**Hand-over note: small camera quadcopter**

I have been to see a wholesaler that supplies drone shops and small film crews. They want a 2.5-inch FPV quadcopter to sell under their own label, built and tuned, for filming while travelling and for freestyle flying. They expect to take 2,000 a year.

What they need:
- No more than 125 g without battery. With propellers on, it must lie in a case tray of 185 x 150 mm.
- Their packs: three cells, 11.4 V, up to 1000 mAh and 68 g, with an XT30 plug, held by a strap 10 mm wide and 1 mm thick.
- Thrust of five times the flying weight for two seconds with the heaviest pack, and ten minutes of hovering.
- The stock three-blade propellers their shops sell: 64.6 mm across, bore 1.5 mm, two M2 screws 5 mm apart.
- Their digital video set. The camera is 20 mm wide, with two M2 threads 14 mm apart in each side. The transmitter is 31.4 mm square and 11.5 mm high, with M2 threads on a 25.5 mm square. It has two antennas.
- Camera tilt that the pilot can set from 0 to 25 degrees, and a picture free of rotor buzz.
- A 2.4 GHz ExpressLRS radio link. The motors must stop when the pilot disarms or the signal is lost.
- Use outdoors in dry weather, 0 to 40 °C, with dust and grass. A bump or rough landing at walking pace (1.5 m/s) must not damage frame or lens. Propellers may break.
- The video set is the dearest part, and owners move it between aircraft. It must come out within ten minutes with a hex key.

Cost aim: 160 euros ex works without the video set, with tooling spread over the first two years. They will give up some refinement to reach it.

Processes and suppliers are open.

## Design

### What the brief means in newtons and amps

I set the mass at 113.5 g. With the 68 g pack the aircraft flies at 181.5 g, or 1.78 N. Five times that is 8.9 N, so each rotor must pull at least 2.2 N. I plan for 2.7 N. At that thrust the battery presses on its seat with 0.068 x 9.81 x 6 = 4 N. A bump at 1.5 m/s carries 0.5 x 0.18 x 1.5² = 0.2 J.

### Fitting four discs and a body into the tray

The transmitter is 31.4 mm wide and has to sit between the discs. A square layout with 100.8 mm between motors both ways leaves room for it, but spans 165 mm each way, and the tray allows 150. A tight square of 68.8 mm fits the tray but leaves only 4 mm between left and right discs.

So the motors stand 100.8 mm apart crosswise and 68.8 mm lengthwise, 122 mm on the diagonal. The discs span 165 x 133 mm. The body gets 36 mm between them, and front and rear discs clear each other by 4 mm.

Rings round the propellers would protect them. A polycarbonate ring 68 mm across, 15 mm high and 1.5 mm thick weighs about 5.6 g, so four bring the aircraft to 136 g. The propellers stay open.

### Two plates, two halves

The video set must come out quickly, so the frame splits. The bottom plate carries motors, control board, receiver and battery lead. The top plate carries camera, transmitter and video antennas. Four screws and one plug join them. The battery lies on top, where the aircraft does not land on it.

The board screws end 10 mm above the bottom plate. Add 1.3 mm of air, 11.5 mm of transmitter and 1.2 mm of spacer, and the plates stand 24 mm apart. The spacers, with a step in the transmitter's top, leave 1.5 mm for the 1 mm strap. The tall capacitor stands behind the transmitter.

### Plates: cheap sheet, springy arms

Both plates are routed from cheap sheet, the top one from phenolic laminate and the bottom one from glass-epoxy laminate (FR4). Carbon laminate is about seven times as stiff as phenolic, but the cost aim rules it out. Neither sheet conducts or shades the antennas.

The arms decide the bottom plate's sheet. A 2.5 mm phenolic arm bends 0.8 mm under 2.7 N, at 15 MPa. If one arm took all 0.2 J of a bump, it would bend √(2 x 200 x 0.8 / 2.7) = 11 mm and reach about 200 MPa, twice what phenolic stands. Glass-epoxy is over three times as strong. At 2 mm it makes the plate about 1.2 g heavier than the phenolic one; at 2.5 mm it would add 5 g and break the mass limit.

The 2 mm battery leads leave through a notch in the bottom plate and stand 0.3 mm out below it, less than the 1.3 mm screw heads. The rear arms are 7 mm wide. The lever from motor to root is 40 mm, so the stress is 2.7 x 40 / (7 x 2² / 6) = 23 MPa, far below the sheet's strength of at least 345 MPa. Stiffness is the weak side. With a modulus of about 22 GPa the arm end rises 0.57 mm at full thrust. With some 9 g on it, it rings near 115 Hz, below the rotors' hovering speed but within reach of the flight controller. A strut from the nose closes each front arm into a triangle.

The top plate is 1.5 mm thick. At the strap's waist 11.2 mm of width remains beside the window. The battery gives 4 x 85 / 4 = 85 N mm there, or 20 MPa.

### Motors built round a bought stator

Winding small stators needs special machines, so the wound stator is bought, as are magnets, shafts and bearings. We turn the base and cap in 7075 aluminium and the ring in free-cutting steel.

The motor gives 1.6 mN m per amp, or 19.2 mN m at 12 A. The propeller is estimated to need 17.9 mN m for 2.7 N at 44,000 rpm. Unloaded speed is 6,000 x 11.4 = 68,400 rpm, so there is speed in hand.

Thrust pulls the bell upward. A clip under the base passes it through a washer to the lower bearing's inner ring, and that bearing pushes against a shoulder in the base. The cap is pressed on the shaft with 0.02 mm and into the ring with 0.04 mm. Propeller screws carry a dry nylon patch, since liquid thread lock cracks polycarbonate.

### Keeping rotor buzz out of the picture

Bolting the camera to the frame is simplest, but passes every vibration on. Instead two milled aluminium cheeks clamp it, and hang from the top plate on four hollow silicone dampers. Each cheek has a pivot hole and a 25 degree arc slot whose ends are the tilt stops. A rib in each side guard stands 1 mm behind the cheek and takes a knock on the lens.

### Soft edges and side guards

Seven TPU pieces go on each aircraft: nose bumper, four arm boots, antenna holder and tail mount. That makes 14,000 a year, enough to pay for moulds. The bumper and boots put 2.7 mm of sole under the plate, and the 1.3 mm screw heads stay off the ground.

The side guards are moulded in polycarbonate. They snap on the standoffs and are slotted for air. The standoffs are turned aluminium.

### One board, and how the wires run

Separate boards for flight and motor control need a second set of mounts and a harness, so one board does both. It floats on four moulded silicone grommets. At 12 A each motor's transistors lose 12² x 0.0096 = 1.4 W. Four motors at 12 A draw 48 A. The board allows that for two seconds, then trims to the plug's 30 A.

Three leads run along each arm through a sawn polycarbonate tube and under an arch in the side guard to the board's edge. The battery lead is gripped in the tail mount, which keeps light tugs off the solder. A six-wire harness feeds the transmitter. Disarming or a lost signal drops the gate drivers' enable line.

### Building and servicing it

Bells are assembled and balanced first, then the motors. Boots, motors, bumper, standoffs and tail mount go on the bottom plate, then receiver and board, and the leads are soldered from above. The video half is built separately, plugged in and closed with four screws. Side guards snap on, and the motors' direction and signal-loss stop are tested before the propellers go on.

### Check against the brief

- **Mass, 125 g:** to be tested. The plan is 113.5 g, but the pieces add up to an estimated 121 g, and leads and the board's chips bring that close to the limit, so both must be added to the sum before moulds are ordered, any excess taken out of the TPU pieces, and the first aircraft weighed.
- **Tray, 185 x 150 mm:** met, 165 x 133 mm over the discs. The battery lead's slack lies within the 133 mm.
- **Pack, plug and strap:** met. The strap has 0.5 mm to spare in height. The pack's own lead must be at least 40 mm long, which the buyer has yet to confirm.
- **Propellers and video set:** met. Each bell has the 1.5 mm shaft and M2 threads 5 mm apart, the cheeks stand 20 mm apart with holes at 14 mm, and the top plate has the 25.5 mm square.
- **Five times weight for two seconds:** to be tested. The estimate is 10.8 / 1.78 = 6.1 at the planned mass, and 10.8 / 1.89 = 5.7 at 125 g. At the lasting 30 A it falls below five.
- **Ten minutes' hover:** to be tested. At an estimated 4 A, 80 % of 1 Ah lasts 12 minutes.
- **Tilt, 0 to 25 degrees:** met, between the slot's ends. The side guards have to come off to loosen the lower screws.
- **Buzz-free picture:** to be tested. Round the floating camera the gap narrows to about 0.4 mm in places, so a hard jolt can still touch. The dampers' hardness has to be worked out from the camera's weight and the rotors' speed.
- **Radio link and motor stop:** the link is met by the 2.4 GHz ExpressLRS receiver fitted. The stop is to be tested on every aircraft.
- **0 to 40 °C:** to be tested. The board is estimated to run 46 K over the air under lasting throttle in flight. In still air it would overheat, so a temperature sensor midway between the four motors' transistors lets the board trim the throttle towards hover before they get too hot. A hard run in still air must prove this before release; until then the aircraft must not otherwise be run hard on the ground.
- **Dust and grass:** to be tested. The motors are open and have no seals. If grit jams their 0.2 mm air gap, it must be widened.
- **Bumps at 1.5 m/s:** not yet met. The open propellers reach a wall before the boots do, and the ribs behind the camera's cheeks overlap them by only 0.6 mm, so the cheeks need a wider lug there. At full tilt the filter stands level with the nose bumper, which must reach further forward. In a flat landing the screw heads under the belly touch once the arms have bent 2.7 - 1.3 = 1.4 mm, at 23 x 1.4 / 0.57 = 56 MPa. A landing on one arm can bend it further. If that arm took all 0.2 J, it would bend √(2 x 200 x 0.57 / 2.7) = 9.2 mm and reach 23 x 9.2 / 0.57 = 370 MPa, about what glass-epoxy stands. The body swings away and spares the arm part of this, but the rear arms must widen towards their roots, and drops onto single arms must come before release.
- **Video set out in ten minutes:** to be tested. It takes four screws and one plug to part the halves, then the set's own screws.
- **160 euros:** not costed. Parts, labour and tooling over 4,000 aircraft have to be added up before release. Plates of cheap sheet, the single board, sawn tube, stock propellers and bought stators serve the cost aim.

The main risk is the arms' springiness. The flight controller's tuning has to prove that it can live with it. If it can't, the arms must be made stiffer.

design.py (build123d, millimetres) builds the pieces and their assembly, and ends with product, the parts list, where each made piece names the folder of its shop programs. Its other words: bodies: what moves as one, the first standing still; joins: how the copies of a body hold; joints: a tree, each at 0 in the pose drawn; holds_by: the pair that keeps a setting, or hand, or load; stops: copies that meet at the end of a range; cables: drawn only; order: each copy with the way it comes from, and how far; show: about six seconds of the product at work; carries: the load of its use; yearly: how many are made in a year; spec: the ratings, loads, sizes and flows of such a product; drives: what moves each axis; tools: tool points with their payload; balances: it walks, flies, swims or balances; tolerances: datums, sizes and fits that matter, by piece. Part 1 of 2:

FILE: design.py
"""2.5-inch FPV quadcopter with a damped camera and a digital video link. The nose points to -y."""
from math import cos, hypot, radians, sin, tan

from build123d import *


# ---- M2 fasteners: DIN 7984 low heads; ISO 4032 nuts, ISO 4035 thin nuts and ISO 10511 lock nuts
M2, M2_PITCH, M2_CLEAR = 2, 0.4, 2.2
HEAD_D, HEAD_H, HEAD_KEY = 3.8, 1.3, 1.5
NUT_AF, NUT_H, THIN_NUT_H, LOCK_COLLAR = 4, 1.6, 1, 0.6

# ---- Heights of the frame
SOLE, BOTTOM_T, STANDOFF_L, TOP_T = 2.7, 2, 24, 1.5
DECK = SOLE + BOTTOM_T
CEILING = DECK + STANDOFF_L
ROOF = CEILING + TOP_T
STANDOFF_D, STANDOFF_THREAD, STANDOFF_BORE = 3.5, 5, 6.5
STANDOFF_X, STANDOFF_FRONT, STANDOFF_REAR = 12.3, -42.3, 42.8
STANDOFFS = [(side * STANDOFF_X, y) for y in (STANDOFF_FRONT, STANDOFF_REAR) for side in (1, -1)]

# ---- Arms; u runs out along an arm from its motor, v across it
DIAGONAL, ARM_ANGLE, ARM_W = 122, 34.3, 7
ARMS = [-ARM_ANGLE, 180 + ARM_ANGLE, 180 - ARM_ANGLE, ARM_ANGLE]  # front left, front right, rear right, rear left
MOTOR_PCD, CLIP_RELIEF = 9, 4  # the standard 9 mm motor pattern, 4 x M2
FEET = [(MOTOR_PCD / 2 * cos(radians(a)), MOTOR_PCD / 2 * sin(radians(a))) for a in (45, -45, 135, -135)]
PAD_ROOT = [(-6.6, ARM_W / 2, 1.3), (-5, 5.4, 1.8), (-2, 5.4, 2)]  # corners are (u, v, radius)
PAD_TIP = [(0, 4.6, 1.5), (2, 5.6, 2), (5.6, 5.6, 2), (9.3, 2.9, 2)]
PAD_NOSE = (10.6, 0, 3)

# ---- Bottom plate, left half from the nose back; corners are (x, y, radius)
NOSE = [(4.3, -51, 1.5), (7.6, -48.4, 2), (14.1, -48.4, 1.3), (14.1, -45.9, 1.3)]
STRUT_END = (46.8, -39.1, 1.5)
WAIST_X, EAR_X, EAR_R = 16.2, 18, 2
WAIST = [(WAIST_X, 6.5, 2), (WAIST_X, EAR_R, 1.3), (EAR_X + EAR_R, EAR_R, 1.9)]
TAIL = [(15.1, 14.8, 2.5), (15.1, 20.6, 1.5), (14, 22.2, 1.5), (14, 34, 1.5), (15.1, 35.8, 1.5), (15.1, 45.5, 2.5), (4.2, 45.5, 1.5)]
LEAD_NOTCH = (4.2, 32, 2.5)  # the battery lead leaves through here, 0.3 mm proud of the plate's underside
STRUT_WINDOW = [(14.6, -14.2, 3), (40.8, -32.1, 1.5), (40.6, -36.4, 1.5), (14.9, -42.3, 3)]
USB_Y = 20.5
FLOOR_WINDOWS = [(5.6, -33, 8, 9), (-5.6, -33, 8, 9), (0, 0, 13, 22), (0, USB_Y, 10.6, 5)]  # x, y, width, length
FILTER_RECESS, FILTER_RECESS_DEPTH = (0, -45, 13, 6), 0.5  # keeps the floor 1 mm from the floating filter
STACK = 20  # the standard 20 x 20 board pattern
WHOOP_HOLES = [(EAR_X, 0), (-EAR_X, 0), (0, -EAR_X)]  # the 25.5 mm board pattern, set cornerwise; its fourth corner lies in the USB window
TAIL_SCREWS = [(6.6, 38.5), (-6.6, 38.5)]

# ---- Top plate
DAMPERS = [(16, -38.5), (14, -21.5)]
TOP_OUTLINE = [(5.2, -31.6, 1.5), (10.8, -44.9, 1.3), (13.9, -44.9, 2), (15.2, -41.9, 1.5), (19.3, -41.5, 3.1), (19.3, -35.6, 3.1), (13.8, -34.9, 1.3),
               (13.8, -25.6, 1.3), (17.3, -23.9, 3.2), (17.3, -19.5, 3), (15.1, -18, 1.5), (15.1, -10.6, 2), (10.6, -7, 3), (10.6, 7, 3), (15.1, 10.6, 2),
               *TAIL[1:5], (15.1, 46.3, 2.8), (9.6, 46.3, 2.4), (8.3, 40, 3), (7.4, 34.4, 3), (2.5, 31.5, 3)]
TOP_WINDOW, TOP_WINDOW_R, RECESS_DEPTH, RECESS_R = 10, 2.5, 0.5, 0.8
RECESSES = [[(9.6, -31), (9.6, -16.3), (2.7, -9.8), (2.7, -16.5), (4.4, -19.3), (4.4, -27)], [(2.2, 12.3), (7.8, 15.8), (7.8, 25.4), (2.2, 21.7)]]
VTX_PATTERN = 25.5  # the standard 25.5 x 25.5 transmitter pattern
HOLDER_SCREWS = [(10.8, 38), (-10.8, 38)]
RELIEF_AT, RELIEF_D, RELIEF_ANGLE = (5.9, -44.1), 10, 60  # bevels under the horns clear the filter at full tilt

SQUEEZE = 0.1  # of the TPU pieces on what they grip, a side
BUMPER = [(5.1, -52.6, 1.5), (8.3, -49.8, 2), (13.8, -49.8, 2.5), (15.6, -47.7, 2), (15.6, -39.4, 2)]
BUMPER_H, BUMPER_SIDE_END = 6.2, -46.2
BUMPER_LIP = [(5, -48.1), (9, -47), (16, -47)]  # the rear edge of its top
BOOT = [(0.3, 6.9, 1), (6.3, 6.9, 2.5), (10.5, 3.6, 3)]
BOOT_NOSE, BOOT_H, BOOT_LIP, BOOT_LIP_FROM = (11.9, 0, 4), 6, 6.6, 2.4
WIRE_GUARD_W, WIRE_GUARD_H, WIRE_GUARD_L, WIRE_GUARD_WALL, WIRE_GUARD_R, WIRE_GUARD_U = 5.3, 2.4, 20, 0.6, 0.8, -26.7

# ---- Side guard: its outer face in plan as (x, y), and its outline as (y, height over the bottom plate, radius)
GUARD_WALL, GUARD_X, GUARD_IN, GUARD_OUT, GUARD_SEAT, GUARD_JAW = 1, 15.1, 14, 15.9, 3.56, 10.9
GUARD_FACE = [(GUARD_X, -35.6), (GUARD_IN, -34), (GUARD_IN, -22), (GUARD_X, -20.2), (GUARD_X, -13), (GUARD_OUT, -11.7), (GUARD_OUT, 11.7), (GUARD_X, 13),
              (GUARD_X, 20.6), (GUARD_IN, 22.2), (GUARD_IN, 34), (GUARD_X, 35.8)]
GUARD_FRONT_FIN = [(GUARD_X - GUARD_WALL, STANDOFF_FRONT), (GUARD_JAW, STANDOFF_FRONT), (GUARD_JAW, -44.8), (13.4, -48.3), (14.5, -48.3), (GUARD_X, -47)]
GUARD_REAR_FIN = [(GUARD_X, 43.2), (14.8, 44.7), (13.7, 45.8), (13.7, 47.9), (12.4, 47.9), (GUARD_JAW, 45.8), (GUARD_JAW, STANDOFF_REAR), (GUARD_X - GUARD_WALL, STANDOFF_REAR)]
GUARD_TOP, GUARD_LOW, GUARD_FRONT_TOP, GUARD_ARCH = STANDOFF_L - 0.1, 9.6, 17, 1.9
GUARD_SIDE = [(-45.2, 0, 0.5), (-48.2, 3.2, 1), (-48.2, 8.8, 1), (-43.6, GUARD_FRONT_TOP, 1), (-17, GUARD_FRONT_TOP, 1.5), (-17, GUARD_LOW, 1.5), (16.8, GUARD_LOW, 1.5),
              (16.8, GUARD_TOP, 1.2), (45.8, GUARD_TOP, 0.4), (45.8, 19.6, 0.5), (47.8, 16, 1), (47.8, 6, 1), (45.8, 3.4, 0.5), (45.8, 0, 0.4), (16.6, 0, 0.6),
              (16, GUARD_ARCH, 0.6), (5, GUARD_ARCH, 0.6), (4, 0, 0.6), (-5.6, 0, 0.6), (-6.6, GUARD_ARCH, 0.6), (-16, GUARD_ARCH, 0.6), (-16.6, 0, 0.6)]
GUARD_SHOULDER = [(GUARD_X - GUARD_WALL, GUARD_FRONT_TOP), (GUARD_X - GUARD_WALL - 0.6, 14.4), (GUARD_JAW, 13), (GUARD_JAW, GUARD_FRONT_TOP)]  # (x, height)
CLAW_T, CLAW_Z, CLAW_H, CLAW_TIP, CLAW_BARB, CLAW_BARB_X = 1, 3, 12, 10.6, 0.45, 11.1  # the inner jaw of each clip
SEAT_FIN_R, SEAT_CLAW_R = 1.2, 0.4  # the seat is square, so that the wall behind it springs with the claw
SLOT_W, SLOT_PITCH = 1, 2.05
SLOT_BANKS = [(-18.7, 15.1, [-27.3, -23.4, -23.4, -27.3, -27.3, -23.4]), (-16, 7.9, [-2.8, -5.3, -2.8]), (16, 7.9, [2.8, 5.3, 2.8]),
              (37.8, 21.4, [31.8, 31.8, 28.8, 28.8, 31.8, 31.8, 28.8, 28.8])]  # common end, top row, each row's other end
VENT_ROWS, VENT_PITCH = [(-34.8, 13.6, 5), (21.4, 21.5, 8)], 2.7
EMBOSS_H = 0.3
EMBOSSES = [(GUARD_X, [(-39.5, 3.7), (-37.8, 2.5), (-37.8, 14.6), (-39.5, 13.4)]),
            (GUARD_IN, [(-32, 14.3), (-28.6, 11), (-25.8, 11), (-25.8, 12.2), (-30.2, 16.4), (-32, 16.4)]),
            (GUARD_IN, [(-32, 2.5), (-29.4, 2.5), (-29.4, 10.2), (-32, 10.2)]),
            (GUARD_IN, [(23.8, 3.9), (25.4, 3.9), (25.4, 19.3), (23.8, 18.4)]),
            (GUARD_IN, [(26.5, 16.9), (27.9, 16.9), (27.9, 18.4), (31, 20.6), (31, 21.7), (28, 21.7), (26.5, 20.3)]),
            (GUARD_IN, [(26.5, 10.3), (27.9, 10.3), (27.9, 15.3), (26.5, 15.3)]),
            (GUARD_IN, [(26.5, 2.8), (27.8, 1.5), (33, 1.5), (33, 2.9), (27.9, 5.6), (27.9, 9), (26.5, 9)])]
FIN_POCKET, FIN_POCKET_DEPTH = [(-46.6, 3.9), (-44.6, 2.2), (-44.6, 12.4), (-46.6, 8.4)], 0.8
FIN_NOTCH_Y, FIN_NOTCHES = 46, (14.4, 12, 9.6)
CRADLE_STOP, CRADLE_STOP_Z, CRADLE_PLAY = (1, 4.6), 12, 1  # a rib behind the cheek takes a knock on the lens

# ---- Motor 1303, 6000 rpm/V, nine teeth and twelve poles; heights from the arm
FOOT_D, FOOT_H, TUBE_D, TUBE_BORE, TUBE_SHOULDER_D = 3.6, 2.8, 5.2, 3.2, 6
STATOR_D, STATOR_Z, STATOR_H, TEETH, TOOTH_W, YOKE_D, SHOE_T, SHOE_GAP = 13, 3.9, 3, 9, 1.2, 6.8, 0.6, 0.9
TUBE_TOP = STATOR_Z + STATOR_H
BEARING_D, BEARING_W, BEARING_SPLIT, BALL_D = 4, 2, 2.5, 0.6  # 681XZZ
BEARINGS_Z, BEARING_SEAT = (0, TUBE_TOP - BEARING_W), BEARING_D - 0.01  # N7
LEAD_IN = 0.3
SHAFT_D, SHAFT_Z, SHAFT_L, SHAFT_CHAMFER = 1.5, -1.3, 14.5, 0.15
GROOVE_D, GROOVE_W, CLIP_D, CLIP_T, WASHER_D, WASHER_T = 1.2, 0.34, 3, 0.3, 2.3, 0.2  # DIN 6799 size 1.2
END_FLOAT = 0.1  # the shaft is pressed in to a depth stop, and the lower washer is chosen to leave this
CLIP_SEAT = -WASHER_T - END_FLOAT
COIL_W, COIL_OVER, COIL_FROM, COIL_TO, COIL_TURNS = 2.5, 0.6, 3.7, 5.7, 6
LEAD_U, LEAD_PITCH, LEAD_D = -6.3, 1.1, 1
LEAD_Z = WIRE_GUARD_H / 2
POLES, AIR_GAP, MAGNET_ARC, MAGNET_H, GLUE = 12, 0.2, 25, 3.4, 0.02
BELL_D, RING_BORE, RING_Z, RING_H, RING_CHAMFER = 17.7, 16.1, 3.4, 4.5, 0.2
CAP_Z, CAP_RIM, CAP_EDGE, SEAT_Z, SEAT_D = TUBE_TOP + WASHER_T, 8.3, 8.5, 9.4, 8.8
SPIGOT_D, CAP_BORE = RING_BORE + 0.04, SHAFT_D - 0.02  # press fits, from one chucking; the finished bell is balanced with a dab of putty
COMB_H, POCKET_ARC = 0.6, MAGNET_ARC + 0.5  # teeth under the cap's rim space the magnets and key them
COIL_ROOM_D, COIL_ROOM_Z = 6.6, 7.8  # the cap is relieved over the coils
SPOKES, SPOKE_W, SPOKE_SPREAD, WINDOW_FROM, WINDOW_TO, WINDOW_R = 8, 0.8, 19, 4.5, 7.2, 0.8

# ---- Stock propeller 2520, 2.5 x 2.0 inch: 1.5 mm bore and two M2 screws 5 mm apart, the standard T-mount
HUB_H, HUB_DRAFT, PROP_SCREWS, PROP_HOLE, PROP_BORE, DIMPLE_D, DIMPLE_DEPTH, CORE_DEPTH = 5, 0.5, 5, 2.1, 1.54, 1.8, 0.3, 3.2
PROP_D, BLADES, BLADE_EDGE, ROOT_R, HUB_CHAMFER = 64.6, 3, 0.25, 0.5, 0.15
# radius, leading edge (y, z), trailing edge (y, z), thickness, camber
BLADE = [(1.5, (2.6, 3.9), (-2.3, 0.8), 1.8, 0.1), (5, (6.8, 4.3), (-3.6, 0.8), 1.6, 0.2), (9, (8.4, 4.6), (-3.3, 0.7), 1.3, 0.4), (14, (9, 4.6), (-1.4, 0.9), 1, 0.4),
         (20, (8.9, 4.2), (1.1, 1.2), 0.8, 0.3), (26, (8.3, 3.8), (2.6, 1.6), 0.65, 0.2), (PROP_D / 2, (7, 3.1), (3, 1.9), 0.5, 0.15)]
AEROFOIL = [(0, 0), (0.2, 0.45), (0.45, 0.85), (0.7, 1), (0.88, 0.8), (0.96, 0.45), (1, 0)]  # share of the chord from the trailing edge, and of the thickness
ROTOR_ANGLES = [0, 6, 0, -5]

# ---- Camera and its suspension; the camera's origin is on the tilt axis, through its upper screws
PIVOT_Y, PIVOT_Z, TILT, TILT_MOST = -28.7, DECK + 18.3, 8, 25
CAMERA_W, CAMERA_BACK, CAMERA_BODY, CAMERA_FRONT, CAMERA_HOLES, CAMERA_THREAD = 20, 8.2, -5.5, -16.5, 14, 2.5
LENS_Z, BARREL_D, HEAD_L, LENS_D, LENS_DEPTH, LENS_EYE = -CAMERA_HOLES / 2, 19.8, 1.6, 15.6, 1.5, 4.2
FILTER = [(6.4, 9.7, 6), (10, 6.2, 2.5), (10, -6.2, 2.5), (6.4, -9.7, 6)]
FILTER_CROWN, FILTER_L, FILTER_WALL, FILTER_RIM, GLASS_T, BARB = 10.5, 3.1, 0.7, 1.3, 0.6, 0.35
FILTER_NOTCH, FILTER_NOTCH_DEPTH = [(4.4, FILTER_CROWN - 2), (6.8, FILTER_CROWN + 1)], 0.5  # the rim is lowered at top and bottom, between bevelled shoulders
TAB_W, TAB_H, TAB_NOSE, TAB_R, LIP_W, LIP_NOSE = 6.4, 2, 1.2, 0.7, 9.6, 0.4
LENS_LOCK_Y, LENS_LOCK_D = -1.8, 2  # the screw on top that locks the lens
CHEEK_T, CHEEK_RECESS, CHEEK_SLOT, SEAT_ROOM = 1.5, 0.5, 2.1, 4.2
FLANGE_Z, FLANGE_T, HUMP_TOP, HUMP_ROOF = 0.7, 1.2, 3.5, 2.2
CHEEK = [(-8.8, FLANGE_Z + 0.1, 0), (-8.8, -1.5, 1.5), (-6.6, -4, 1.5), (-8.2, -7, 1.5), (-7.2, -9.6, 1.5), (-9.6, -13.2, 2.5), (-6, -16.6, 4), (3, -17.3, 2.8), (3, FLANGE_Z + 0.1, 0)]
CHEEK_WINDOW = (-2.4, -6.6, 5, 5.6)
FLANGE = [(CAMERA_W / 2, -37.5, 0), (12.6, -38, 1.3), (14.3, -41.3, 2), (18.8, -41.3, 2.6), (18.8, -36.2, 2.6), (14, -34.6, 1.5), (14, -25.4, 1.5), (16.8, -23.6, 2.6),
          (16.8, -18.7, 2.7), (CAMERA_W / 2, -18.7, 0)]
DAMPER_BALL, DAMPER_NECK, DAMPER_HEAD, DAMPER_HEAD_T, DAMPER_SEAT, DAMPER_BORE, DAMPER_WALL, DAMPER_POCKET = 5.4, 3, 4.8, 0.7, 4.2, 1.3, 1, 5

# ---- Video transmitter and its antennas; the transmitter's origin is the middle of its top
VTX_W, VTX_H, VTX_R, VTX_CASE, VTX_SIDE, VTX_SEAM, VTX_THREAD = 31.4, 11.5, 2.5, 3.4, 1.7, 9.8, 3
FIN_PITCH, FIN_T, FIN_COUNT, FIN_KNEE, VTX_CORE, VTX_RELIEF = 2.7, 0.4, 10, 14.2, 17, 0.3
HOOD, HOOD_MOUTH = (-5, 7.7), (10.2, 0.3)  # of the USB socket: from and to; the width of its mouth, and how far that stands out
CARD_SLOT, CARD_Z, CARD_FRAME = (14.6, 0.7), -2.5, 0.25
VTX_VENT_PITCH, VTX_VENT_Z = 1.87, -6.6
STRAP_WAY = 1.5  # spacers hang the transmitter this far under the plate's waist, to pass the 10 x 1 battery strap
SPACER_D, SPACER_T = 4, STRAP_WAY - VTX_RELIEF
VTX_SOCKET = (7, -8)  # x, z on the rear face
ANTENNA_ROOT, ANTENNA_LEAN, ANTENNA_SPREAD = (7.6, 42.3, 9.7), 26.3, 24.5  # heights from the top plate's underside
ANTENNA_L, ANTENNA_D, ANTENNA_TIP_D, ANTENNA_SLEEVE, ANTENNA_DEPTH, ANTENNA_DIMPLE = 23.8, 3, 3.6, 5, 7, (2.6, 0.5)
COAX_WAY, COAX_WAY_L, COAX_SLOT, COAX_SLOT_Y = 3, 13.2, (9, 5), 36.9  # they pass a U.FL plug
SOCKET_HEX, SOCKET_L, HOLDER_T = 7.6, 16, 2.4
HOLDER_BASE = [(3, 29.5, 2), (13.2, 35.4, 2), (13.2, 40.4, 2), (6, 42.5, 2)]
HOLDER_NECK = [(2.4, 31.7, 3), (7.2, 34.5, 3), (7.7, 38, 3), (7.6, 42.2, 2)]
HOLDER_RIB, HOLDER_RIB_W = [(31.8, TOP_T), (35, 4.8), (38.5, 6), (41.5, 4.4), (41.5, TOP_T)], 3.4

# ---- Tail mount, as (y, height over the bottom plate, radius), with the receiver's antenna
TAIL_W, TAIL_FOOT = 18, 1.8
DIPOLE_Y, DIPOLE_Z, DIPOLE_HUB, DIPOLE_WIRE, DIPOLE_ARM, DIPOLE_SPAN, DIPOLE_BULB, DIPOLE_MOUTH = 50.2, 1.9, 2.8, 1.2, 21, 73, 4, 2.2
DIPOLE_HUB_L = TAIL_W - 2  # the clip closes over the hub's ends
TAIL_MOUNT = [(35.6, 0, 0.3), (47, 0, 0.3), (47.4, -0.3, 0.3), (52.8, -0.3, 0.8), (52.8, 4.5, 0.4), (51.7, 4.5, 0.3), (48.8, 11.2, 0.5), (48.8, 12.6, 0.4), (46.8, 12.6, 0.6),
              (46.8, 5, 1), (43, TAIL_FOOT, 1), (35.6, TAIL_FOOT, 0.5)]
FEED_HOLE, FEED_FROM = 2.4, 42.5  # stretches over a U.FL plug
KEEL_W, KEEL_H, KEEL_FROM, KEEL_TO, KEEL_LEAD = 8.2, 2.9, 39, 43, (1.4, -1.3)  # lines the plate's notch and grips both battery leads
FOOT_NOTCH = 7

# ---- Control board, sockets, receiver and battery lead
BOARD = [(13.5, -18, 1), (13.5, 17.5, 1), (12, 19, 1), (12, 34, 1)]
BOARD_T, BOARD_HOLE = 1.6, 3
GROMMET_L, GROMMET_D, GROMMET_BORE, GROMMET_SQUEEZE = 6, 4.4, M2 - 0.1, 0.6
GROMMET_Z = DECK + THIN_NUT_H  # a thin nut clamps each screw to the plate
BOARD_Z = GROMMET_Z + (GROMMET_L - BOARD_T) / 2
BOARD_TOP = BOARD_Z + BOARD_T
SH_PITCH, SH_W, SH_H, SH_POCKET, PLUG_H, PLUG_L, PLUG_GRIP = 1, 2.9, 4.25, 3, 1.9, 5, 0.03  # JST SH, 1 mm pitch, top entry
SOCKET_X = 9.7
SOCKETS = {"video": (SOCKET_X, 28.5, -90), "receiver": (-SOCKET_X, 29.7, 90), "gps": (-SOCKET_X, 21.7, 90)}  # place and heading
USB_MOUTH, USB_TONGUE, USB_WALL, USB_H = (8.34, 2.56), (6.69, 0.7), 0.3, 5.5  # USB Type-C, upright; it looks down through the floor
USB_LEGS, USB_LEG_HOLE, USB_PEGS = (4.8, 4.3), 0.7, 7.5
PHASE_PAD_X, PHASE_PAD_Y, PHASE_HOLE = 12.2, (1.95, 5.85, 14.7), 1  # at the board's edge, one beside each half bridge
BATTERY_PAD_X, BATTERY_PAD_Y, BATTERY_HOLE, BATTERY_LEAD_D = 2, 31.2, 2.4, 2  # 18 AWG
CAPACITOR_D, CAPACITOR_L, CAPACITOR_Y, CAPACITOR_LEGS, CAPACITOR_LEG_D, CAPACITOR_HOLE = 6.3, 11, 24.8, 2.5, 0.5, 0.8
BUZZER, BUZZER_AT = (4, 4, 2), (8.8, 20.8)
SENSOR, SENSOR_AT = (1.6, 0.8, 0.8), (0, 0)  # chip thermistor, midway between the four bridges
RECEIVER, RECEIVER_AT = (12, 3, 8), (0, 45.3, 5.6)
XT30, XT30_AT, XT30_TURN, XT30_PITCH, XT30_CUP = (10, 10.2, 5.2), (-14.2, 57), 45, 5, 3

UP = (Align.CENTER, Align.CENTER, Align.MIN)
DOWN = (Align.CENTER, Align.CENTER, Align.MAX)


def profile(corners, plane=Plane.XY):
    """A face through corners (x, y) or (x, y, radius)."""
    with BuildSketch() as sketch:
        with BuildLine():
            FilletPolyline([c[:2] for c in corners], radius=[c[2] if len(c) > 2 else 0 for c in corners], close=True)
        make_face()
    face = sketch.face()
    return plane * (face if face.normal_at().Z > 0 else -face)


def both_sides(half):
    return half + [(-x, *rest) for x, *rest in reversed(half) if x]


def across(corners):
    return [(u, -v, r) for u, v, r in reversed(corners)]


def on_arm(angle):
    """The frame of the motor on the arm at that angle, at floor level."""
    return Rot(0, 0, angle) * Pos(DIAGONAL / 2, 0, 0)


def arm_corners(angle, corners):
    return [(*tuple((on_arm(angle) * Pos(u, v)).position)[:2], r) for u, v, r in corners]


def square(pitch):
    return [(x * pitch / 2, y * pitch / 2) for y in (-1, 1) for x in (1, -1)]


# ================================================================ frame
def make_bottom_plate():
    tip = across(PAD_TIP)[::-1] + [PAD_NOSE] + PAD_TIP[::-1]
    front = arm_corners(-ARM_ANGLE, tip[1:] + PAD_ROOT[::-1])
    rear = arm_corners(ARM_ANGLE, across(PAD_ROOT)[::-1] + tip + PAD_ROOT[::-1])
    half = NOSE + [STRUT_END] + front + [(x, -y, r) for x, y, r in WAIST] + WAIST[::-1] + rear + TAIL + [LEAD_NOTCH]
    with BuildPart() as plate:
        extrude(profile(both_sides(half)), BOTTOM_T)
        for side in (1, -1):
            extrude(profile([(side * x, y, r) for x, y, r in STRUT_WINDOW]), BOTTOM_T, mode=Mode.SUBTRACT)
        with BuildSketch():
            for x, y, width, length in FLOOR_WINDOWS:
                with Locations((x, y)):
                    RectangleRounded(width, length, 2)
            with Locations(*STANDOFFS, *square(STACK), *WHOOP_HOLES, *TAIL_SCREWS):
                Circle(M2_CLEAR / 2)
            with Locations(*[on_arm(a) for a in ARMS]):
                Circle(CLIP_RELIEF / 2)
                with Locations(*FEET):
                    Circle(M2_CLEAR / 2)
        extrude(amount=BOTTOM_T, mode=Mode.SUBTRACT)
        with BuildSketch(Plane.XY.offset(BOTTOM_T)):
            with Locations(FILTER_RECESS[:2]):
                RectangleRounded(*FILTER_RECESS[2:], 2)
        extrude(amount=-FILTER_RECESS_DEPTH, mode=Mode.SUBTRACT)
    return plate.part


def make_top_plate():
    top = Plane.XY.offset(TOP_T)
    with BuildPart() as plate:
        extrude(profile(both_sides(TOP_OUTLINE)), TOP_T)
        with BuildSketch():
            RectangleRounded(TOP_WINDOW, TOP_WINDOW, TOP_WINDOW_R)
            with Locations(*STANDOFFS, *square(STACK), *square(VTX_PATTERN), *HOLDER_SCREWS):
                Circle(M2_CLEAR / 2)
        extrude(amount=TOP_T, mode=Mode.SUBTRACT)
        with Locations(top):
            with Locations(*both_sides(DAMPERS)):
                CounterBoreHole(DAMPER_NECK / 2, DAMPER_POCKET / 2, DAMPER_HEAD_T)
        with Locations(*both_sides([RELIEF_AT])):
            Cone(RELIEF_D / 2, RELIEF_D / 2 - TOP_T / tan(radians(RELIEF_ANGLE)), TOP_T, align=UP, mode=Mode.SUBTRACT)
        for recess in RECESSES:
            for side in (1, -1):
                extrude(profile([(side * x, y, RECESS_R) for x, y in recess], top), -RECESS_DEPTH, mode=Mode.SUBTRACT)
    return plate.part


def make_standoff():
    with BuildPart() as standoff:
        Cylinder(STANDOFF_D / 2, STANDOFF_L, align=UP)
        chamfer(standoff.edges().filter_by(GeomType.CIRCLE), 0.15)
        Cylinder(M2 / 2, STANDOFF_THREAD, align=UP, mode=Mode.SUBTRACT)
        Cylinder((M2 - M2_PITCH) / 2, STANDOFF_BORE, align=UP, mode=Mode.SUBTRACT)
        with Locations((0, 0, STANDOFF_L)):
            Cylinder(M2 / 2, STANDOFF_THREAD, align=DOWN, mode=Mode.SUBTRACT)
            Cylinder((M2 - M2_PITCH) / 2, STANDOFF_BORE, align=DOWN, mode=Mode.SUBTRACT)
    return standoff.part


def nose_slot():
    """The bumper's room for the plate, open to the rear and, behind the nose, to the sides."""
    side = NOSE[3][0]
    return profile(both_sides(NOSE[:3] + [(side, BUMPER_SIDE_END), (2 * side, BUMPER_SIDE_END), (2 * side, 0)]), Plane.XY.offset(SOLE))


def make_nose_bumper():
    """Is pushed over the nose. The heads of the front standoff screws bear on the plate, and peg its sole."""
    with BuildPart() as bumper:
        extrude(profile(both_sides(BUMPER)), BUMPER_H)
        chamfer(bumper.edges().group_by(Axis.Z)[0] + bumper.edges().group_by(Axis.Z)[-1], 0.3)
        extrude(nose_slot(), BOTTOM_T - SQUEEZE, mode=Mode.SUBTRACT)
        extrude(profile(both_sides(BUMPER_LIP + [(BUMPER_LIP[-1][0], 0)]), Plane.XY.offset(DECK - SQUEEZE)), BUMPER_H, mode=Mode.SUBTRACT)
        with Locations(*STANDOFFS[:2]):
            Cylinder(HEAD_D / 2 - SQUEEZE, SOLE, align=UP, mode=Mode.SUBTRACT)
    return bumper.part


def pad_slot():
    """The boot's room for the motor pad, open toward the arm."""
    half = [(-BOOT_LIP, PAD_TIP[1][1], 0)] + PAD_TIP[2:]
    return profile(half + [PAD_NOSE] + across(half), Plane.XY.offset(SOLE))


def make_arm_boot():
    """Is pushed over a motor pad. The heads of the two outer motor screws bear on the pad, and peg its sole."""
    with BuildPart() as boot:
        extrude(profile(BOOT + [BOOT_NOSE] + across(BOOT)), BOOT_H)
        chamfer(boot.edges().group_by(Axis.Z)[0], 0.3)
        extrude(pad_slot(), BOTTOM_T - SQUEEZE, mode=Mode.SUBTRACT)
        with Locations((0, 0, DECK - SQUEEZE)):
            Cylinder(BOOT_LIP, BOOT_H, align=UP, mode=Mode.SUBTRACT)
            Box(2 * BOOT_LIP_FROM, 3 * BOOT_LIP, BOOT_H, align=UP, mode=Mode.SUBTRACT)
        with Locations(*FEET[:2]):
            Cylinder(HEAD_D / 2 - SQUEEZE, SOLE, align=UP, mode=Mode.SUBTRACT)
    return boot.part


def make_wire_guard():
    with BuildPart() as guard:
        with BuildSketch(Plane.YZ):
            RectangleRounded(WIRE_GUARD_W, WIRE_GUARD_H, WIRE_GUARD_R)
            RectangleRounded(WIRE_GUARD_W - 2 * WIRE_GUARD_WALL, WIRE_GUARD_H - 2 * WIRE_GUARD_WALL, WIRE_GUARD_R - WIRE_GUARD_WALL, mode=Mode.SUBTRACT)
        extrude(amount=WIRE_GUARD_L / 2, both=True)
    return guard.part


def clip_seat(y, way):
    """The room for a standoff between fin and claw, open to the inside; the claw's barb has a ramp each way."""
    half, back = GUARD_SEAT / 2, STANDOFF_X + STANDOFF_D / 2
    corners = [(CLAW_TIP - 1, -half, 0), (back, -half, SEAT_FIN_R), (back, half, SEAT_CLAW_R), (CLAW_BARB_X + CLAW_BARB, half, 0), (CLAW_BARB_X, half - CLAW_BARB, 0),
               (CLAW_TIP, half, 0), (CLAW_TIP - 1, half, 0)]
    return [(x, y + way * v, r) for x, v, r in corners]


CLIPS = [(STANDOFF_FRONT, 1), (STANDOFF_REAR, -1)]  # place, and the side on which the claw stands


def make_left_side_guard():
    """A slotted panel with a clip at each end that snaps round a standoff."""
    inner = [(x - GUARD_WALL, y) for x, y in reversed(GUARD_FACE)]
    outside = Plane.YZ.offset(GUARD_OUT + 1)
    with BuildPart() as guard:
        extrude(profile(GUARD_FRONT_FIN + GUARD_FACE + GUARD_REAR_FIN + inner), STANDOFF_L)
        extrude(profile(GUARD_SIDE, Plane.YZ), GUARD_OUT + 1, mode=Mode.INTERSECT)
        extrude(profile(GUARD_SHOULDER, Plane.XZ.offset(-STANDOFF_FRONT)), 2 * GUARD_SEAT, mode=Mode.SUBTRACT)
        for y, way in CLIPS:
            with Locations((CLAW_TIP, y + way * (GUARD_SEAT / 2 + CLAW_T) / 2, CLAW_Z)):
                Box(GUARD_X - CLAW_TIP - GUARD_WALL / 2, GUARD_SEAT / 2 + CLAW_T, CLAW_H, align=(Align.MIN, Align.CENTER, Align.MIN))
            extrude(profile(clip_seat(y, way)), STANDOFF_L, mode=Mode.SUBTRACT)
        with Locations((GUARD_JAW, PIVOT_Y + CHEEK[-1][0] + CRADLE_PLAY, CRADLE_STOP_Z)):
            Box(GUARD_IN - GUARD_JAW, *CRADLE_STOP, align=(Align.MIN, Align.MIN, Align.CENTER))
        for x, shape in EMBOSSES:
            extrude(profile([(y, z, 0.4) for y, z in shape], Plane.YZ.offset(x)), EMBOSS_H)
        extrude(profile([(y, z, 0.4) for y, z in FIN_POCKET], Plane.YZ.offset(GUARD_X)), -FIN_POCKET_DEPTH, mode=Mode.SUBTRACT)
        with BuildSketch(outside):
            for end, top, starts in SLOT_BANKS:
                for row, start in enumerate(starts):
                    with Locations(((start + end) / 2, top - row * SLOT_PITCH)):
                        SlotOverall(abs(end - start), SLOT_W)
            with Locations(*[(y, top - row * VENT_PITCH) for y, top, count in VENT_ROWS for row in range(count)]):
                RectangleRounded(SLOT_W, SLOT_W, 0.2)
            with Locations(*[(FIN_NOTCH_Y, z) for z in FIN_NOTCHES]):
                RectangleRounded(3, SLOT_W, 0.2, align=(Align.MIN, Align.CENTER))
        extrude(amount=-GUARD_OUT, mode=Mode.SUBTRACT)
    return guard.part


def make_right_side_guard():
    with BuildPart() as guard:
        add(make_left_side_guard())
        mirror(about=Plane.YZ, mode=Mode.REPLACE)
    return guard.part


def antenna_place(side):
    """The mouth of an antenna socket; z points out along the antenna."""
    x, y, z = ANTENNA_ROOT
    return Pos(side * x, y, z) * Rot(-ANTENNA_LEAN, 0, 0) * Rot(0, side * ANTENNA_SPREAD, 0)


def make_antenna_holder():
    """Two hexagonal sockets on a plate that is screwed under the top plate."""
    bore = ANTENNA_SLEEVE / 2 - SQUEEZE
    with BuildPart() as holder:
        for side in (1, -1):
            with BuildSketch(Plane(antenna_place(side))):
                RegularPolygon(SOCKET_HEX / 2, 6)
            extrude(amount=-SOCKET_L)
        split(bisect_by=Plane.XY.offset(TOP_T + 0.1))
        extrude(profile(both_sides(HOLDER_BASE)), -HOLDER_T)
        extrude(profile(both_sides(HOLDER_NECK)), TOP_T + 0.1)
        extrude(profile(HOLDER_RIB, Plane.YZ), HOLDER_RIB_W / 2, both=True)
        with Locations(antenna_place(1), antenna_place(-1)):
            Cylinder(bore, ANTENNA_DEPTH, align=DOWN, mode=Mode.SUBTRACT)
            Cone(bore, bore + LEAD_IN, LEAD_IN, align=DOWN, mode=Mode.SUBTRACT)
            Cylinder(COAX_WAY / 2, COAX_WAY_L, align=DOWN, mode=Mode.SUBTRACT)
        with BuildSketch():
            with Locations((0, COAX_SLOT_Y)):
                RectangleRounded(*COAX_SLOT, 1.5)
        extrude(amount=-HOLDER_T, mode=Mode.SUBTRACT)
        with Locations(*HOLDER_SCREWS):
            Cylinder(M2_CLEAR / 2, HOLDER_T, align=DOWN, mode=Mode.SUBTRACT)
    return holder.part


def make_tail_mount():
    """Shields the tail, clips the receiver's antenna and grips the battery lead."""
    with BuildPart() as mount:
        extrude(profile(TAIL_MOUNT, Plane.YZ), TAIL_W / 2, both=True)
        with Locations((0, KEEL_FROM)):
            Box(KEEL_W, KEEL_TO - KEEL_FROM, KEEL_H, align=(Align.CENTER, Align.MIN, Align.MAX))
            Box(FOOT_NOTCH, KEEL_FROM, TAIL_FOOT, align=(Align.CENTER, Align.MAX, Align.MIN), mode=Mode.SUBTRACT)
        for seat, mouth, length in ((DIPOLE_HUB - 2 * SQUEEZE, DIPOLE_MOUTH, DIPOLE_HUB_L), (DIPOLE_WIRE, DIPOLE_WIRE, TAIL_W)):
            with BuildSketch(Plane.YZ):
                with Locations((DIPOLE_Y, DIPOLE_Z)):
                    Circle(seat / 2)
                    Rectangle(DIPOLE_HUB, mouth, align=(Align.MIN, Align.CENTER))
            extrude(amount=length / 2, both=True, mode=Mode.SUBTRACT)
        with BuildSketch(Plane.XZ.offset(-FEED_FROM)):
            with Locations((0, DIPOLE_Z)):
                Circle(FEED_HOLE / 2)
        extrude(amount=-TAIL_W, mode=Mode.SUBTRACT)
        with BuildSketch(Plane.XZ.offset(-KEEL_FROM)):
            with Locations(*both_sides([KEEL_LEAD])):
                Circle(BATTERY_LEAD_D / 2 - SQUEEZE / 2)
        extrude(amount=KEEL_FROM - KEEL_TO, mode=Mode.SUBTRACT)
        with Locations(*TAIL_SCREWS):
            Cylinder(M2_CLEAR / 2, TAIL_FOOT, align=UP, mode=Mode.SUBTRACT)
    return mount.part


# ================================================================ motors and propellers
def make_motor_base():
    with BuildPart() as base:
        with BuildSketch() as cross:
            Circle(TUBE_SHOULDER_D / 2)
            for angle in (45, -45):
                SlotOverall(MOTOR_PCD + FOOT_D, FOOT_D, rotation=angle)
            fillet([v for v in cross.vertices() if hypot(v.X, v.Y) < MOTOR_PCD / 2], 0.8)
        extrude(amount=FOOT_H)
        with Locations((0, 0, FOOT_H)):
            Cylinder(TUBE_SHOULDER_D / 2, STATOR_Z - FOOT_H, align=UP)
            Cylinder(TUBE_D / 2, TUBE_TOP - FOOT_H, align=UP)
        chamfer(base.edges().group_by(Axis.Z)[-1], 0.15)
        Cylinder(TUBE_BORE / 2, TUBE_TOP, align=UP, mode=Mode.SUBTRACT)
        with Locations(*[(0, 0, z) for z in BEARINGS_Z]):
            Cylinder(BEARING_SEAT / 2, BEARING_W, align=UP, mode=Mode.SUBTRACT)
        seats = base.edges().filter_by(GeomType.CIRCLE).filter_by(lambda edge: abs(2 * edge.radius - BEARING_SEAT) < 0.01).sort_by(Axis.Z)
        chamfer([seats[0], seats[-1]], LEAD_IN)
        with Locations(*FEET):
            Cylinder(M2 / 2, FOOT_H, align=UP, mode=Mode.SUBTRACT)
    return base.part


def make_stator_core():
    with BuildPart() as core:
        with BuildSketch(Plane.XY.offset(STATOR_Z)):
            Circle(STATOR_D / 2)
            Circle(STATOR_D / 2 - SHOE_T, mode=Mode.SUBTRACT)
            with PolarLocations(STATOR_D / 2, TEETH, 0):
                Rectangle(3 * SHOE_T, SHOE_GAP, mode=Mode.SUBTRACT)
            with PolarLocations(0, TEETH, 180):
                Rectangle(STATOR_D / 2 - SHOE_T / 2, TOOTH_W, align=(Align.MIN, Align.CENTER))
            Circle(YOKE_D / 2)
            Circle(TUBE_D / 2 + GLUE, mode=Mode.SUBTRACT)
        extrude(amount=STATOR_H)
    return core.part


def make_stator_winding():
    """Nine coils, their crossovers, and the sleeve where the three leads leave."""
    with BuildPart() as winding:
        for tooth in range(TEETH):
            with BuildSketch(Plane(Rot(0, 0, 180 + tooth * 360 / TEETH) * Pos(COIL_FROM, 0, STATOR_Z + STATOR_H / 2) * Plane.YZ.location)):
                RectangleRounded(COIL_W, STATOR_H + 2 * COIL_OVER, 0.9)
                Rectangle(TOOTH_W, STATOR_H, mode=Mode.SUBTRACT)
            extrude(amount=COIL_TO - COIL_FROM)
        for turn in range(1, COIL_TURNS):
            with PolarLocations(COIL_FROM + turn * (COIL_TO - COIL_FROM) / COIL_TURNS, TEETH, 180):
                with Locations(Pos(0, 0, STATOR_Z + STATOR_H + COIL_OVER) * Rot(0, 45, 0)):
                    Box(0.2, COIL_W, 0.2, mode=Mode.SUBTRACT)
        with BuildSketch(Plane.XY.offset(STATOR_Z - COIL_OVER + 0.1)):
            Circle(COIL_FROM + 0.5)
            Circle(COIL_FROM - 0.1, mode=Mode.SUBTRACT)
        extrude(amount=0.3)
        with Locations((LEAD_U, 0, LEAD_Z - LEAD_D / 2 - 0.1)):
            Box(1.5, 3 * LEAD_PITCH, STATOR_Z - LEAD_Z + 0.3, align=(Align.MIN, Align.CENTER, Align.MIN))
    return winding.part


def bell_windows():
    """The sectors between the spokes, alternately narrow and wide, as (from, to) in degrees."""
    spokes = sorted(quarter + way * SPOKE_SPREAD for quarter in range(0, 360, 720 // SPOKES) for way in (1, -1))
    return list(zip(spokes, spokes[1:] + [spokes[0] + 360]))


def bell_sector(start, end, outer, height):
    with BuildSketch() as sector:
        Polygon((0, 0), *[(2 * outer * cos(radians(a)), 2 * outer * sin(radians(a))) for a in (start, end)], align=None)
        Circle(outer, mode=Mode.INTERSECT)
        Circle(WINDOW_FROM, mode=Mode.SUBTRACT)
        for angle in (start, end):
            Rectangle(4 * outer, SPOKE_W, rotation=angle, mode=Mode.SUBTRACT)
        fillet(sector.vertices(), WINDOW_R)
    return Pos(0, 0, height) * sector.face()


def magnet_pocket(k):
    """The room between two teeth of the comb, seen from below."""
    middle = k * 360 / POLES + MAGNET_ARC / 2
    flanks = [(cos(radians(middle + side * POCKET_ARC / 2)), sin(radians(middle + side * POCKET_ARC / 2))) for side in (-1, 1)]
    return profile([(r * x, r * y) for r, pair in ((WINDOW_TO - 1, flanks), (BELL_D / 2 + 1, flanks[::-1])) for x, y in pair], Plane.XY.offset(CAP_Z - COMB_H))


def make_bell_cap():
    ring_top, bore, spigot, relief, comb = RING_Z + RING_H, CAP_BORE / 2, SPIGOT_D / 2, COIL_ROOM_D / 2, CAP_Z - COMB_H
    with BuildPart() as cap:
        revolve(profile([(bore, CAP_Z + SHAFT_CHAMFER), (bore + SHAFT_CHAMFER, CAP_Z), (relief, CAP_Z), (relief, COIL_ROOM_Z), (WINDOW_TO, COIL_ROOM_Z), (WINDOW_TO, comb),
                         (spigot - LEAD_IN, comb), (spigot, comb + LEAD_IN), (spigot, ring_top), (BELL_D / 2, ring_top), (BELL_D / 2, CAP_EDGE), (SEAT_D / 2, SEAT_Z), (bore, SEAT_Z)], Plane.XZ))
        for k in range(POLES):
            extrude(magnet_pocket(k), COMB_H, mode=Mode.SUBTRACT)
        for start, end in bell_windows():
            extrude(bell_sector(start, end, WINDOW_TO, CAP_Z), SEAT_Z - CAP_Z, dir=(0, 0, 1), mode=Mode.SUBTRACT)
            extrude(bell_sector(start, end, BELL_D / 2 + 1, CAP_RIM), SEAT_Z - CAP_RIM, dir=(0, 0, 1), mode=Mode.SUBTRACT)
        with Locations((0, PROP_SCREWS / 2, CAP_Z), (0, -PROP_SCREWS / 2, CAP_Z)):
            Cylinder(M2 / 2, SEAT_Z - CAP_Z, align=UP, mode=Mode.SUBTRACT)
    return cap.part


def make_rotor_ring():
    with BuildPart() as ring:
        Cylinder(BELL_D / 2, RING_H, align=UP)
        chamfer(ring.edges().group_by(Axis.Z)[0], RING_CHAMFER)
        Cylinder(RING_BORE / 2, RING_H, align=UP, mode=Mode.SUBTRACT)
        chamfer(ring.edges().group_by(Axis.Z)[-1].sort_by(SortBy.RADIUS)[0], RING_CHAMFER)
    return ring.part


def make_magnet():
    inner, outer = STATOR_D / 2 + AIR_GAP, RING_BORE / 2 - GLUE
    with BuildPart() as magnet:
        revolve(profile([(inner, 0), (outer, 0), (outer, MAGNET_H), (inner, MAGNET_H)], Plane.XZ), revolution_arc=MAGNET_ARC)
    return magnet.part

def make_motor_shaft():
    with BuildPart() as shaft:
        with Locations((0, 0, SHAFT_Z)):
            Cylinder(SHAFT_D / 2, SHAFT_L, align=UP)
        chamfer(shaft.edges().filter_by(GeomType.CIRCLE), SHAFT_CHAMFER)
        with BuildSketch(Plane.XY.offset(CLIP_SEAT)):
            Circle(SHAFT_D)
            Circle(GROOVE_D / 2, mode=Mode.SUBTRACT)
        extrude(amount=-GROOVE_W, mode=Mode.SUBTRACT)
    return shaft.part


def make_bearing_outer_ring():
    """With its shields."""
    with BuildPart() as ring:
        Cylinder(BEARING_D / 2, BEARING_W, align=UP)
        Cylinder(BEARING_SPLIT / 2 + 0.05, BEARING_W, align=UP, mode=Mode.SUBTRACT)
        with Locations((0, 0, BEARING_W / 2)):
            Torus(BEARING_SPLIT / 2 + 0.1, BALL_D / 2 + 0.02, mode=Mode.SUBTRACT)
    return ring.part


def make_bearing_inner_ring():
    """With its row of balls."""
    with BuildPart() as ring:
        Cylinder(BEARING_SPLIT / 2, BEARING_W, align=UP)
        with Locations((0, 0, BEARING_W / 2)):
            Torus(BEARING_SPLIT / 2 + 0.1, BALL_D / 2)
        Cylinder(SHAFT_D / 2, BEARING_W, align=UP, mode=Mode.SUBTRACT)
    return ring.part


def make_thrust_washer():
    with BuildPart() as washer:
        Cylinder(WASHER_D / 2, WASHER_T, align=UP)
        Cylinder(SHAFT_D / 2 + 0.02, WASHER_T, align=UP, mode=Mode.SUBTRACT)
    return washer.part


def make_shaft_clip():
    with BuildPart() as clip:
        with BuildSketch():
            Circle(CLIP_D / 2)
            Circle(GROOVE_D / 2, mode=Mode.SUBTRACT)
            Polygon((0, 0.45), (0, -0.45), (CLIP_D, -0.8), (CLIP_D, 0.8), align=None, mode=Mode.SUBTRACT)
        extrude(amount=CLIP_T)
    return clip.part


def blade_line(station, lift):
    """Points from the trailing to the leading edge: the camber line for lift 0, the upper and lower faces for 1 and -1."""
    radius, (lead_y, lead_z), (trail_y, trail_z), thickness, camber = station
    return [(radius, trail_y + (lead_y - trail_y) * s, trail_z + (lead_z - trail_z) * s + 4 * camber * s * (1 - s) + lift * (BLADE_EDGE + (thickness - BLADE_EDGE) * full) / 2)
            for s, full in AEROFOIL]


def blade_section(station):
    upper, lower = blade_line(station, 1), blade_line(station, -1)
    with BuildLine() as section:
        Spline(upper)
        Line(upper[-1], lower[-1])
        Spline(lower[::-1])
        Line(lower[0], upper[0])
    return Face(section.wire())


def make_ccw_propeller():
    with BuildPart() as propeller:
        for blade in range(BLADES):
            loft([Rot(0, 0, blade * 360 / BLADES) * blade_section(station) for station in BLADE])
        Cylinder(PROP_D / 2, 4 * HUB_H, mode=Mode.INTERSECT)
        Cone(SEAT_D / 2, SEAT_D / 2 - HUB_H * sin(radians(HUB_DRAFT)), HUB_H, align=UP)
        hub = propeller.faces().filter_by(GeomType.CONE).edges()
        fillet(hub.filter_by(GeomType.BSPLINE), ROOT_R)
        chamfer(propeller.faces().filter_by(Axis.Z).sort_by(Axis.Z)[-1].edges(), HUB_CHAMFER)
        Cylinder(PROP_BORE / 2, 2 * HUB_H, align=UP, mode=Mode.SUBTRACT)
        with Locations((0, PROP_SCREWS / 2), (0, -PROP_SCREWS / 2)):
            Cylinder(PROP_HOLE / 2, 2 * HUB_H, align=UP, mode=Mode.SUBTRACT)
        with Locations((PROP_SCREWS / 2, 0), (-PROP_SCREWS / 2, 0)):
            Cylinder(DIMPLE_D / 2, CORE_DEPTH, align=UP, mode=Mode.SUBTRACT)  # cored from below
            with Locations((0, 0, HUB_H - DIMPLE_DEPTH)):
                Cylinder(DIMPLE_D / 2, HUB_H, align=UP, mode=Mode.SUBTRACT)
    return propeller.part


def make_cw_propeller():
    with BuildPart() as propeller:
        add(make_ccw_propeller())
        mirror(about=Plane.YZ, mode=Mode.REPLACE)
    return propeller.part


# ================================================================ camera
def flange_section():
    """The cheek's flange seen from the side, about the tilt axis: it humps over the upper screw."""
    low, high = FLANGE_Z, FLANGE_Z + FLANGE_T
    return [(-14, low, 0), (-2.7, low, 0.8), (-1.8, HUMP_ROOF, 1.3), (1.8, HUMP_ROOF, 1.3), (2.7, low, 0.8), (11, low, 0),
            (11, high, 0), (3.5, high, 1.3), (2.4, HUMP_TOP, 1), (-2.4, HUMP_TOP, 1), (-3.5, high, 1.3), (-14, high, 0)]


def make_left_cheek():
    """Half of the camera cradle: a pivot hole, an arc slot that limits the tilt, and a flange for two dampers."""
    inside = Plane.YZ.offset(CAMERA_W / 2)
    with BuildPart() as cheek:
        extrude(profile(flange_section(), inside), CAMERA_W / 2)
        extrude(profile([(x, y - PIVOT_Y, r) for x, y, r in FLANGE]), 2 * HUMP_TOP, mode=Mode.INTERSECT)
        extrude(profile(CHEEK + [(2.2, HUMP_ROOF + 0.5), (-2.2, HUMP_ROOF + 0.5), (-3, FLANGE_Z + 0.1)], inside), CHEEK_T)
        with Locations(*[(x, y - PIVOT_Y) for x, y in DAMPERS]):
            Cylinder(DAMPER_NECK / 2, HUMP_TOP, align=UP, mode=Mode.SUBTRACT)
        for width, depth in ((CHEEK_SLOT, CHEEK_T), (SEAT_ROOM, CHEEK_RECESS)):
            with BuildSketch(inside.offset(CHEEK_T)):
                Circle(width / 2)
                SlotArc(Edge.make_circle(CAMERA_HOLES, start_angle=270 - TILT_MOST, end_angle=270), width)
            extrude(amount=-depth, mode=Mode.SUBTRACT)
        with BuildSketch(inside):
            with Locations(CHEEK_WINDOW[:2]):
                RectangleRounded(*CHEEK_WINDOW[2:], 1.5)
        extrude(amount=CHEEK_T, mode=Mode.SUBTRACT)
    return cheek.part


def make_right_cheek():
    with BuildPart() as cheek:
        add(make_left_cheek())
        mirror(about=Plane.YZ, mode=Mode.REPLACE)
    return cheek.part


DAMPER_H = CEILING - PIVOT_Z - FLANGE_Z - FLANGE_T


def make_damper():
    """A hollow ball between two necks; its origin is where it sits on the flange."""
    top, foot = DAMPER_H + TOP_T, -FLANGE_T - DAMPER_HEAD_T
    neck, head, seat, bore = DAMPER_NECK / 2, DAMPER_HEAD / 2, DAMPER_SEAT / 2, DAMPER_BORE / 2
    with BuildPart() as damper:
        with BuildSketch(Plane.XZ):
            with BuildLine():
                Polyline((seat, 0), (neck, 0), (neck, -FLANGE_T), (seat, -FLANGE_T), (seat, foot + 0.3), (seat - 0.3, foot), (bore, foot), (bore, 0.7))
                ThreePointArc((bore, 0.7), (DAMPER_BALL / 2 - DAMPER_WALL, DAMPER_H / 2), (bore, DAMPER_H - 0.7))
                Polyline((bore, DAMPER_H - 0.7), (bore, top), (head, top), (head, top - DAMPER_HEAD_T), (neck, top - DAMPER_HEAD_T), (neck, DAMPER_H), (seat, DAMPER_H))
                ThreePointArc((seat, DAMPER_H), (DAMPER_BALL / 2, DAMPER_H / 2), (seat, 0))
            make_face()
        revolve()
    return damper.part


def lens_outline(inset, y):
    """The squarish outline of the lens head and its filter, across the optical axis."""
    half = [(0, FILTER_CROWN, 20)] + FILTER + [(0, -FILTER_CROWN, 20)]
    return profile(both_sides([(x * (1 - inset / 10), z * (1 - inset / 10), r * (1 - inset / 10)) for x, z, r in half]), Plane.XZ.offset(-y).shift_origin((0, y, LENS_Z)))


def make_camera():
    axis = Pos(0, 0, LENS_Z) * Rot(90, 0, 0)
    with BuildPart() as camera:
        with Locations((0, (CAMERA_BACK + CAMERA_BODY) / 2, LENS_Z)):
            Box(CAMERA_W, CAMERA_BACK - CAMERA_BODY, CAMERA_W)
        fillet(camera.edges().filter_by(Axis.X).group_by(Axis.Y)[-1], 4.5)
        fillet(camera.faces().filter_by(Axis.X).edges().filter_by(lambda e: e.center().Y > CAMERA_BODY + 0.1), 1.2)
        with Locations(axis * Pos(0, 0, -CAMERA_BODY)):
            Cone(BARREL_D / 2, BARREL_D / 2 - 0.8, CAMERA_BODY - CAMERA_FRONT - HEAD_L, align=UP)
        extrude(lens_outline(FILTER_WALL + 0.03, CAMERA_FRONT), -HEAD_L)
        with Locations(axis * Pos(0, 0, -CAMERA_FRONT)):
            with Locations((0, 0, -LENS_DEPTH)):
                Cone(4, LENS_D / 2, LENS_DEPTH, align=UP, mode=Mode.SUBTRACT)
                Cone(3.2, 2.8, 0.7, align=UP)
                Cylinder(LENS_EYE / 2, 0.7, align=UP, mode=Mode.SUBTRACT)
        with Locations((0, 3, LENS_Z + CAMERA_W / 2)):
            Box(6, 6, 2.4)  # cover of the cable's plug
        with BuildSketch(Plane.XY.offset(LENS_Z + CAMERA_W / 2)):
            with Locations((0, LENS_LOCK_Y)):
                Circle(LENS_LOCK_D / 2 + 0.15)
                Circle(LENS_LOCK_D / 2, mode=Mode.SUBTRACT)
                for angle in (0, 90):
                    Rectangle(0.7 * LENS_LOCK_D, 0.3, rotation=angle)
        extrude(amount=-0.4, mode=Mode.SUBTRACT)
        with Locations(*[Pos(side * CAMERA_W / 2, 0, z) * Rot(0, side * 90, 0) for side in (1, -1) for z in (0, -CAMERA_HOLES)]):
            Cylinder(M2 / 2, CAMERA_THREAD, align=DOWN, mode=Mode.SUBTRACT)
    return camera.part


def make_camera_lens():
    with BuildPart() as lens:
        with BuildSketch():
            with BuildLine():
                Polyline((0, 0.1 - LENS_DEPTH), (0, 0), (LENS_EYE / 2, 0), (LENS_EYE / 2, -0.7))
                RadiusArc((LENS_EYE / 2, -0.7), (0, 0.1 - LENS_DEPTH), 3.5)
            make_face()
        revolve(axis=Axis.Y)
    return lens.part


FILTER_Y = CAMERA_FRONT + HEAD_L - FILTER_L


def make_filter_frame():
    front = Plane.XZ.offset(-FILTER_Y).shift_origin((0, FILTER_Y, LENS_Z))
    root, back = FILTER_CROWN - FILTER_WALL - 0.1, FILTER_Y + FILTER_L + 0.05
    with BuildPart() as lip:
        extrude(lens_outline(0, FILTER_Y - LIP_NOSE), -LIP_NOSE - FILTER_L)
        extrude(lens_outline(FILTER_NOTCH_DEPTH + 0.1, FILTER_Y - LIP_NOSE), -LIP_NOSE, mode=Mode.SUBTRACT)
        with Locations((0, FILTER_Y, LENS_Z)):
            Box(LIP_W, 3 * FILTER_L, 2 * FILTER_CROWN, align=DOWN, mode=Mode.INTERSECT)
    with BuildPart() as tab:
        extrude(profile([(FILTER_Y - TAB_NOSE, root), (FILTER_Y - TAB_NOSE, root + TAB_H, 0.4), (FILTER_Y + 1, root + TAB_H), (back + 0.8, root + 0.8), (back + 0.8, root)],
                        Plane.YZ.shift_origin((0, 0, LENS_Z))), TAB_W / 2, both=True)
        extrude(profile(both_sides([(TAB_W / 2, 0, 0), (TAB_W / 2, root + TAB_H, TAB_R)]), front), 2 * FILTER_L, both=True, mode=Mode.INTERSECT)
    with BuildPart() as frame:
        extrude(lens_outline(0, FILTER_Y), -FILTER_L)
        for side in (1, -1):
            extrude(profile(both_sides([(x, side * z) for x, z in FILTER_NOTCH]), front), -FILTER_L, mode=Mode.SUBTRACT)
        extrude(lens_outline(FILTER_NOTCH_DEPTH, FILTER_Y), -FILTER_L)
        add([lip.part, tab.part])
        for side in (1, -1):
            barb = [(back - 0.3, root), (back - 0.3, root + 0.6), (back + 0.8, root + 0.6), (back + 0.8, root), (back, root - BARB), (back, root)]
            extrude(profile([(y, LENS_Z + side * z) for y, z in barb], Plane.YZ), TAB_W / 2, both=True)
        extrude(lens_outline(FILTER_RIM, FILTER_Y - 1), -FILTER_L, mode=Mode.SUBTRACT)
        extrude(lens_outline(FILTER_WALL, CAMERA_FRONT - GLASS_T), -GLASS_T - HEAD_L - 0.05, mode=Mode.SUBTRACT)
        with Locations(*[(side * (FILTER[1][0] - FILTER_RIM / 2), FILTER_Y, LENS_Z) for side in (1, -1)]):
            Box(2 * FILTER_RIM, 0.5, 5, mode=Mode.SUBTRACT)  # finger notches
    return frame.part


def make_filter_glass():
    with BuildPart() as glass:
        extrude(lens_outline(FILTER_WALL + 0.03, CAMERA_FRONT), GLASS_T)
    return glass.part
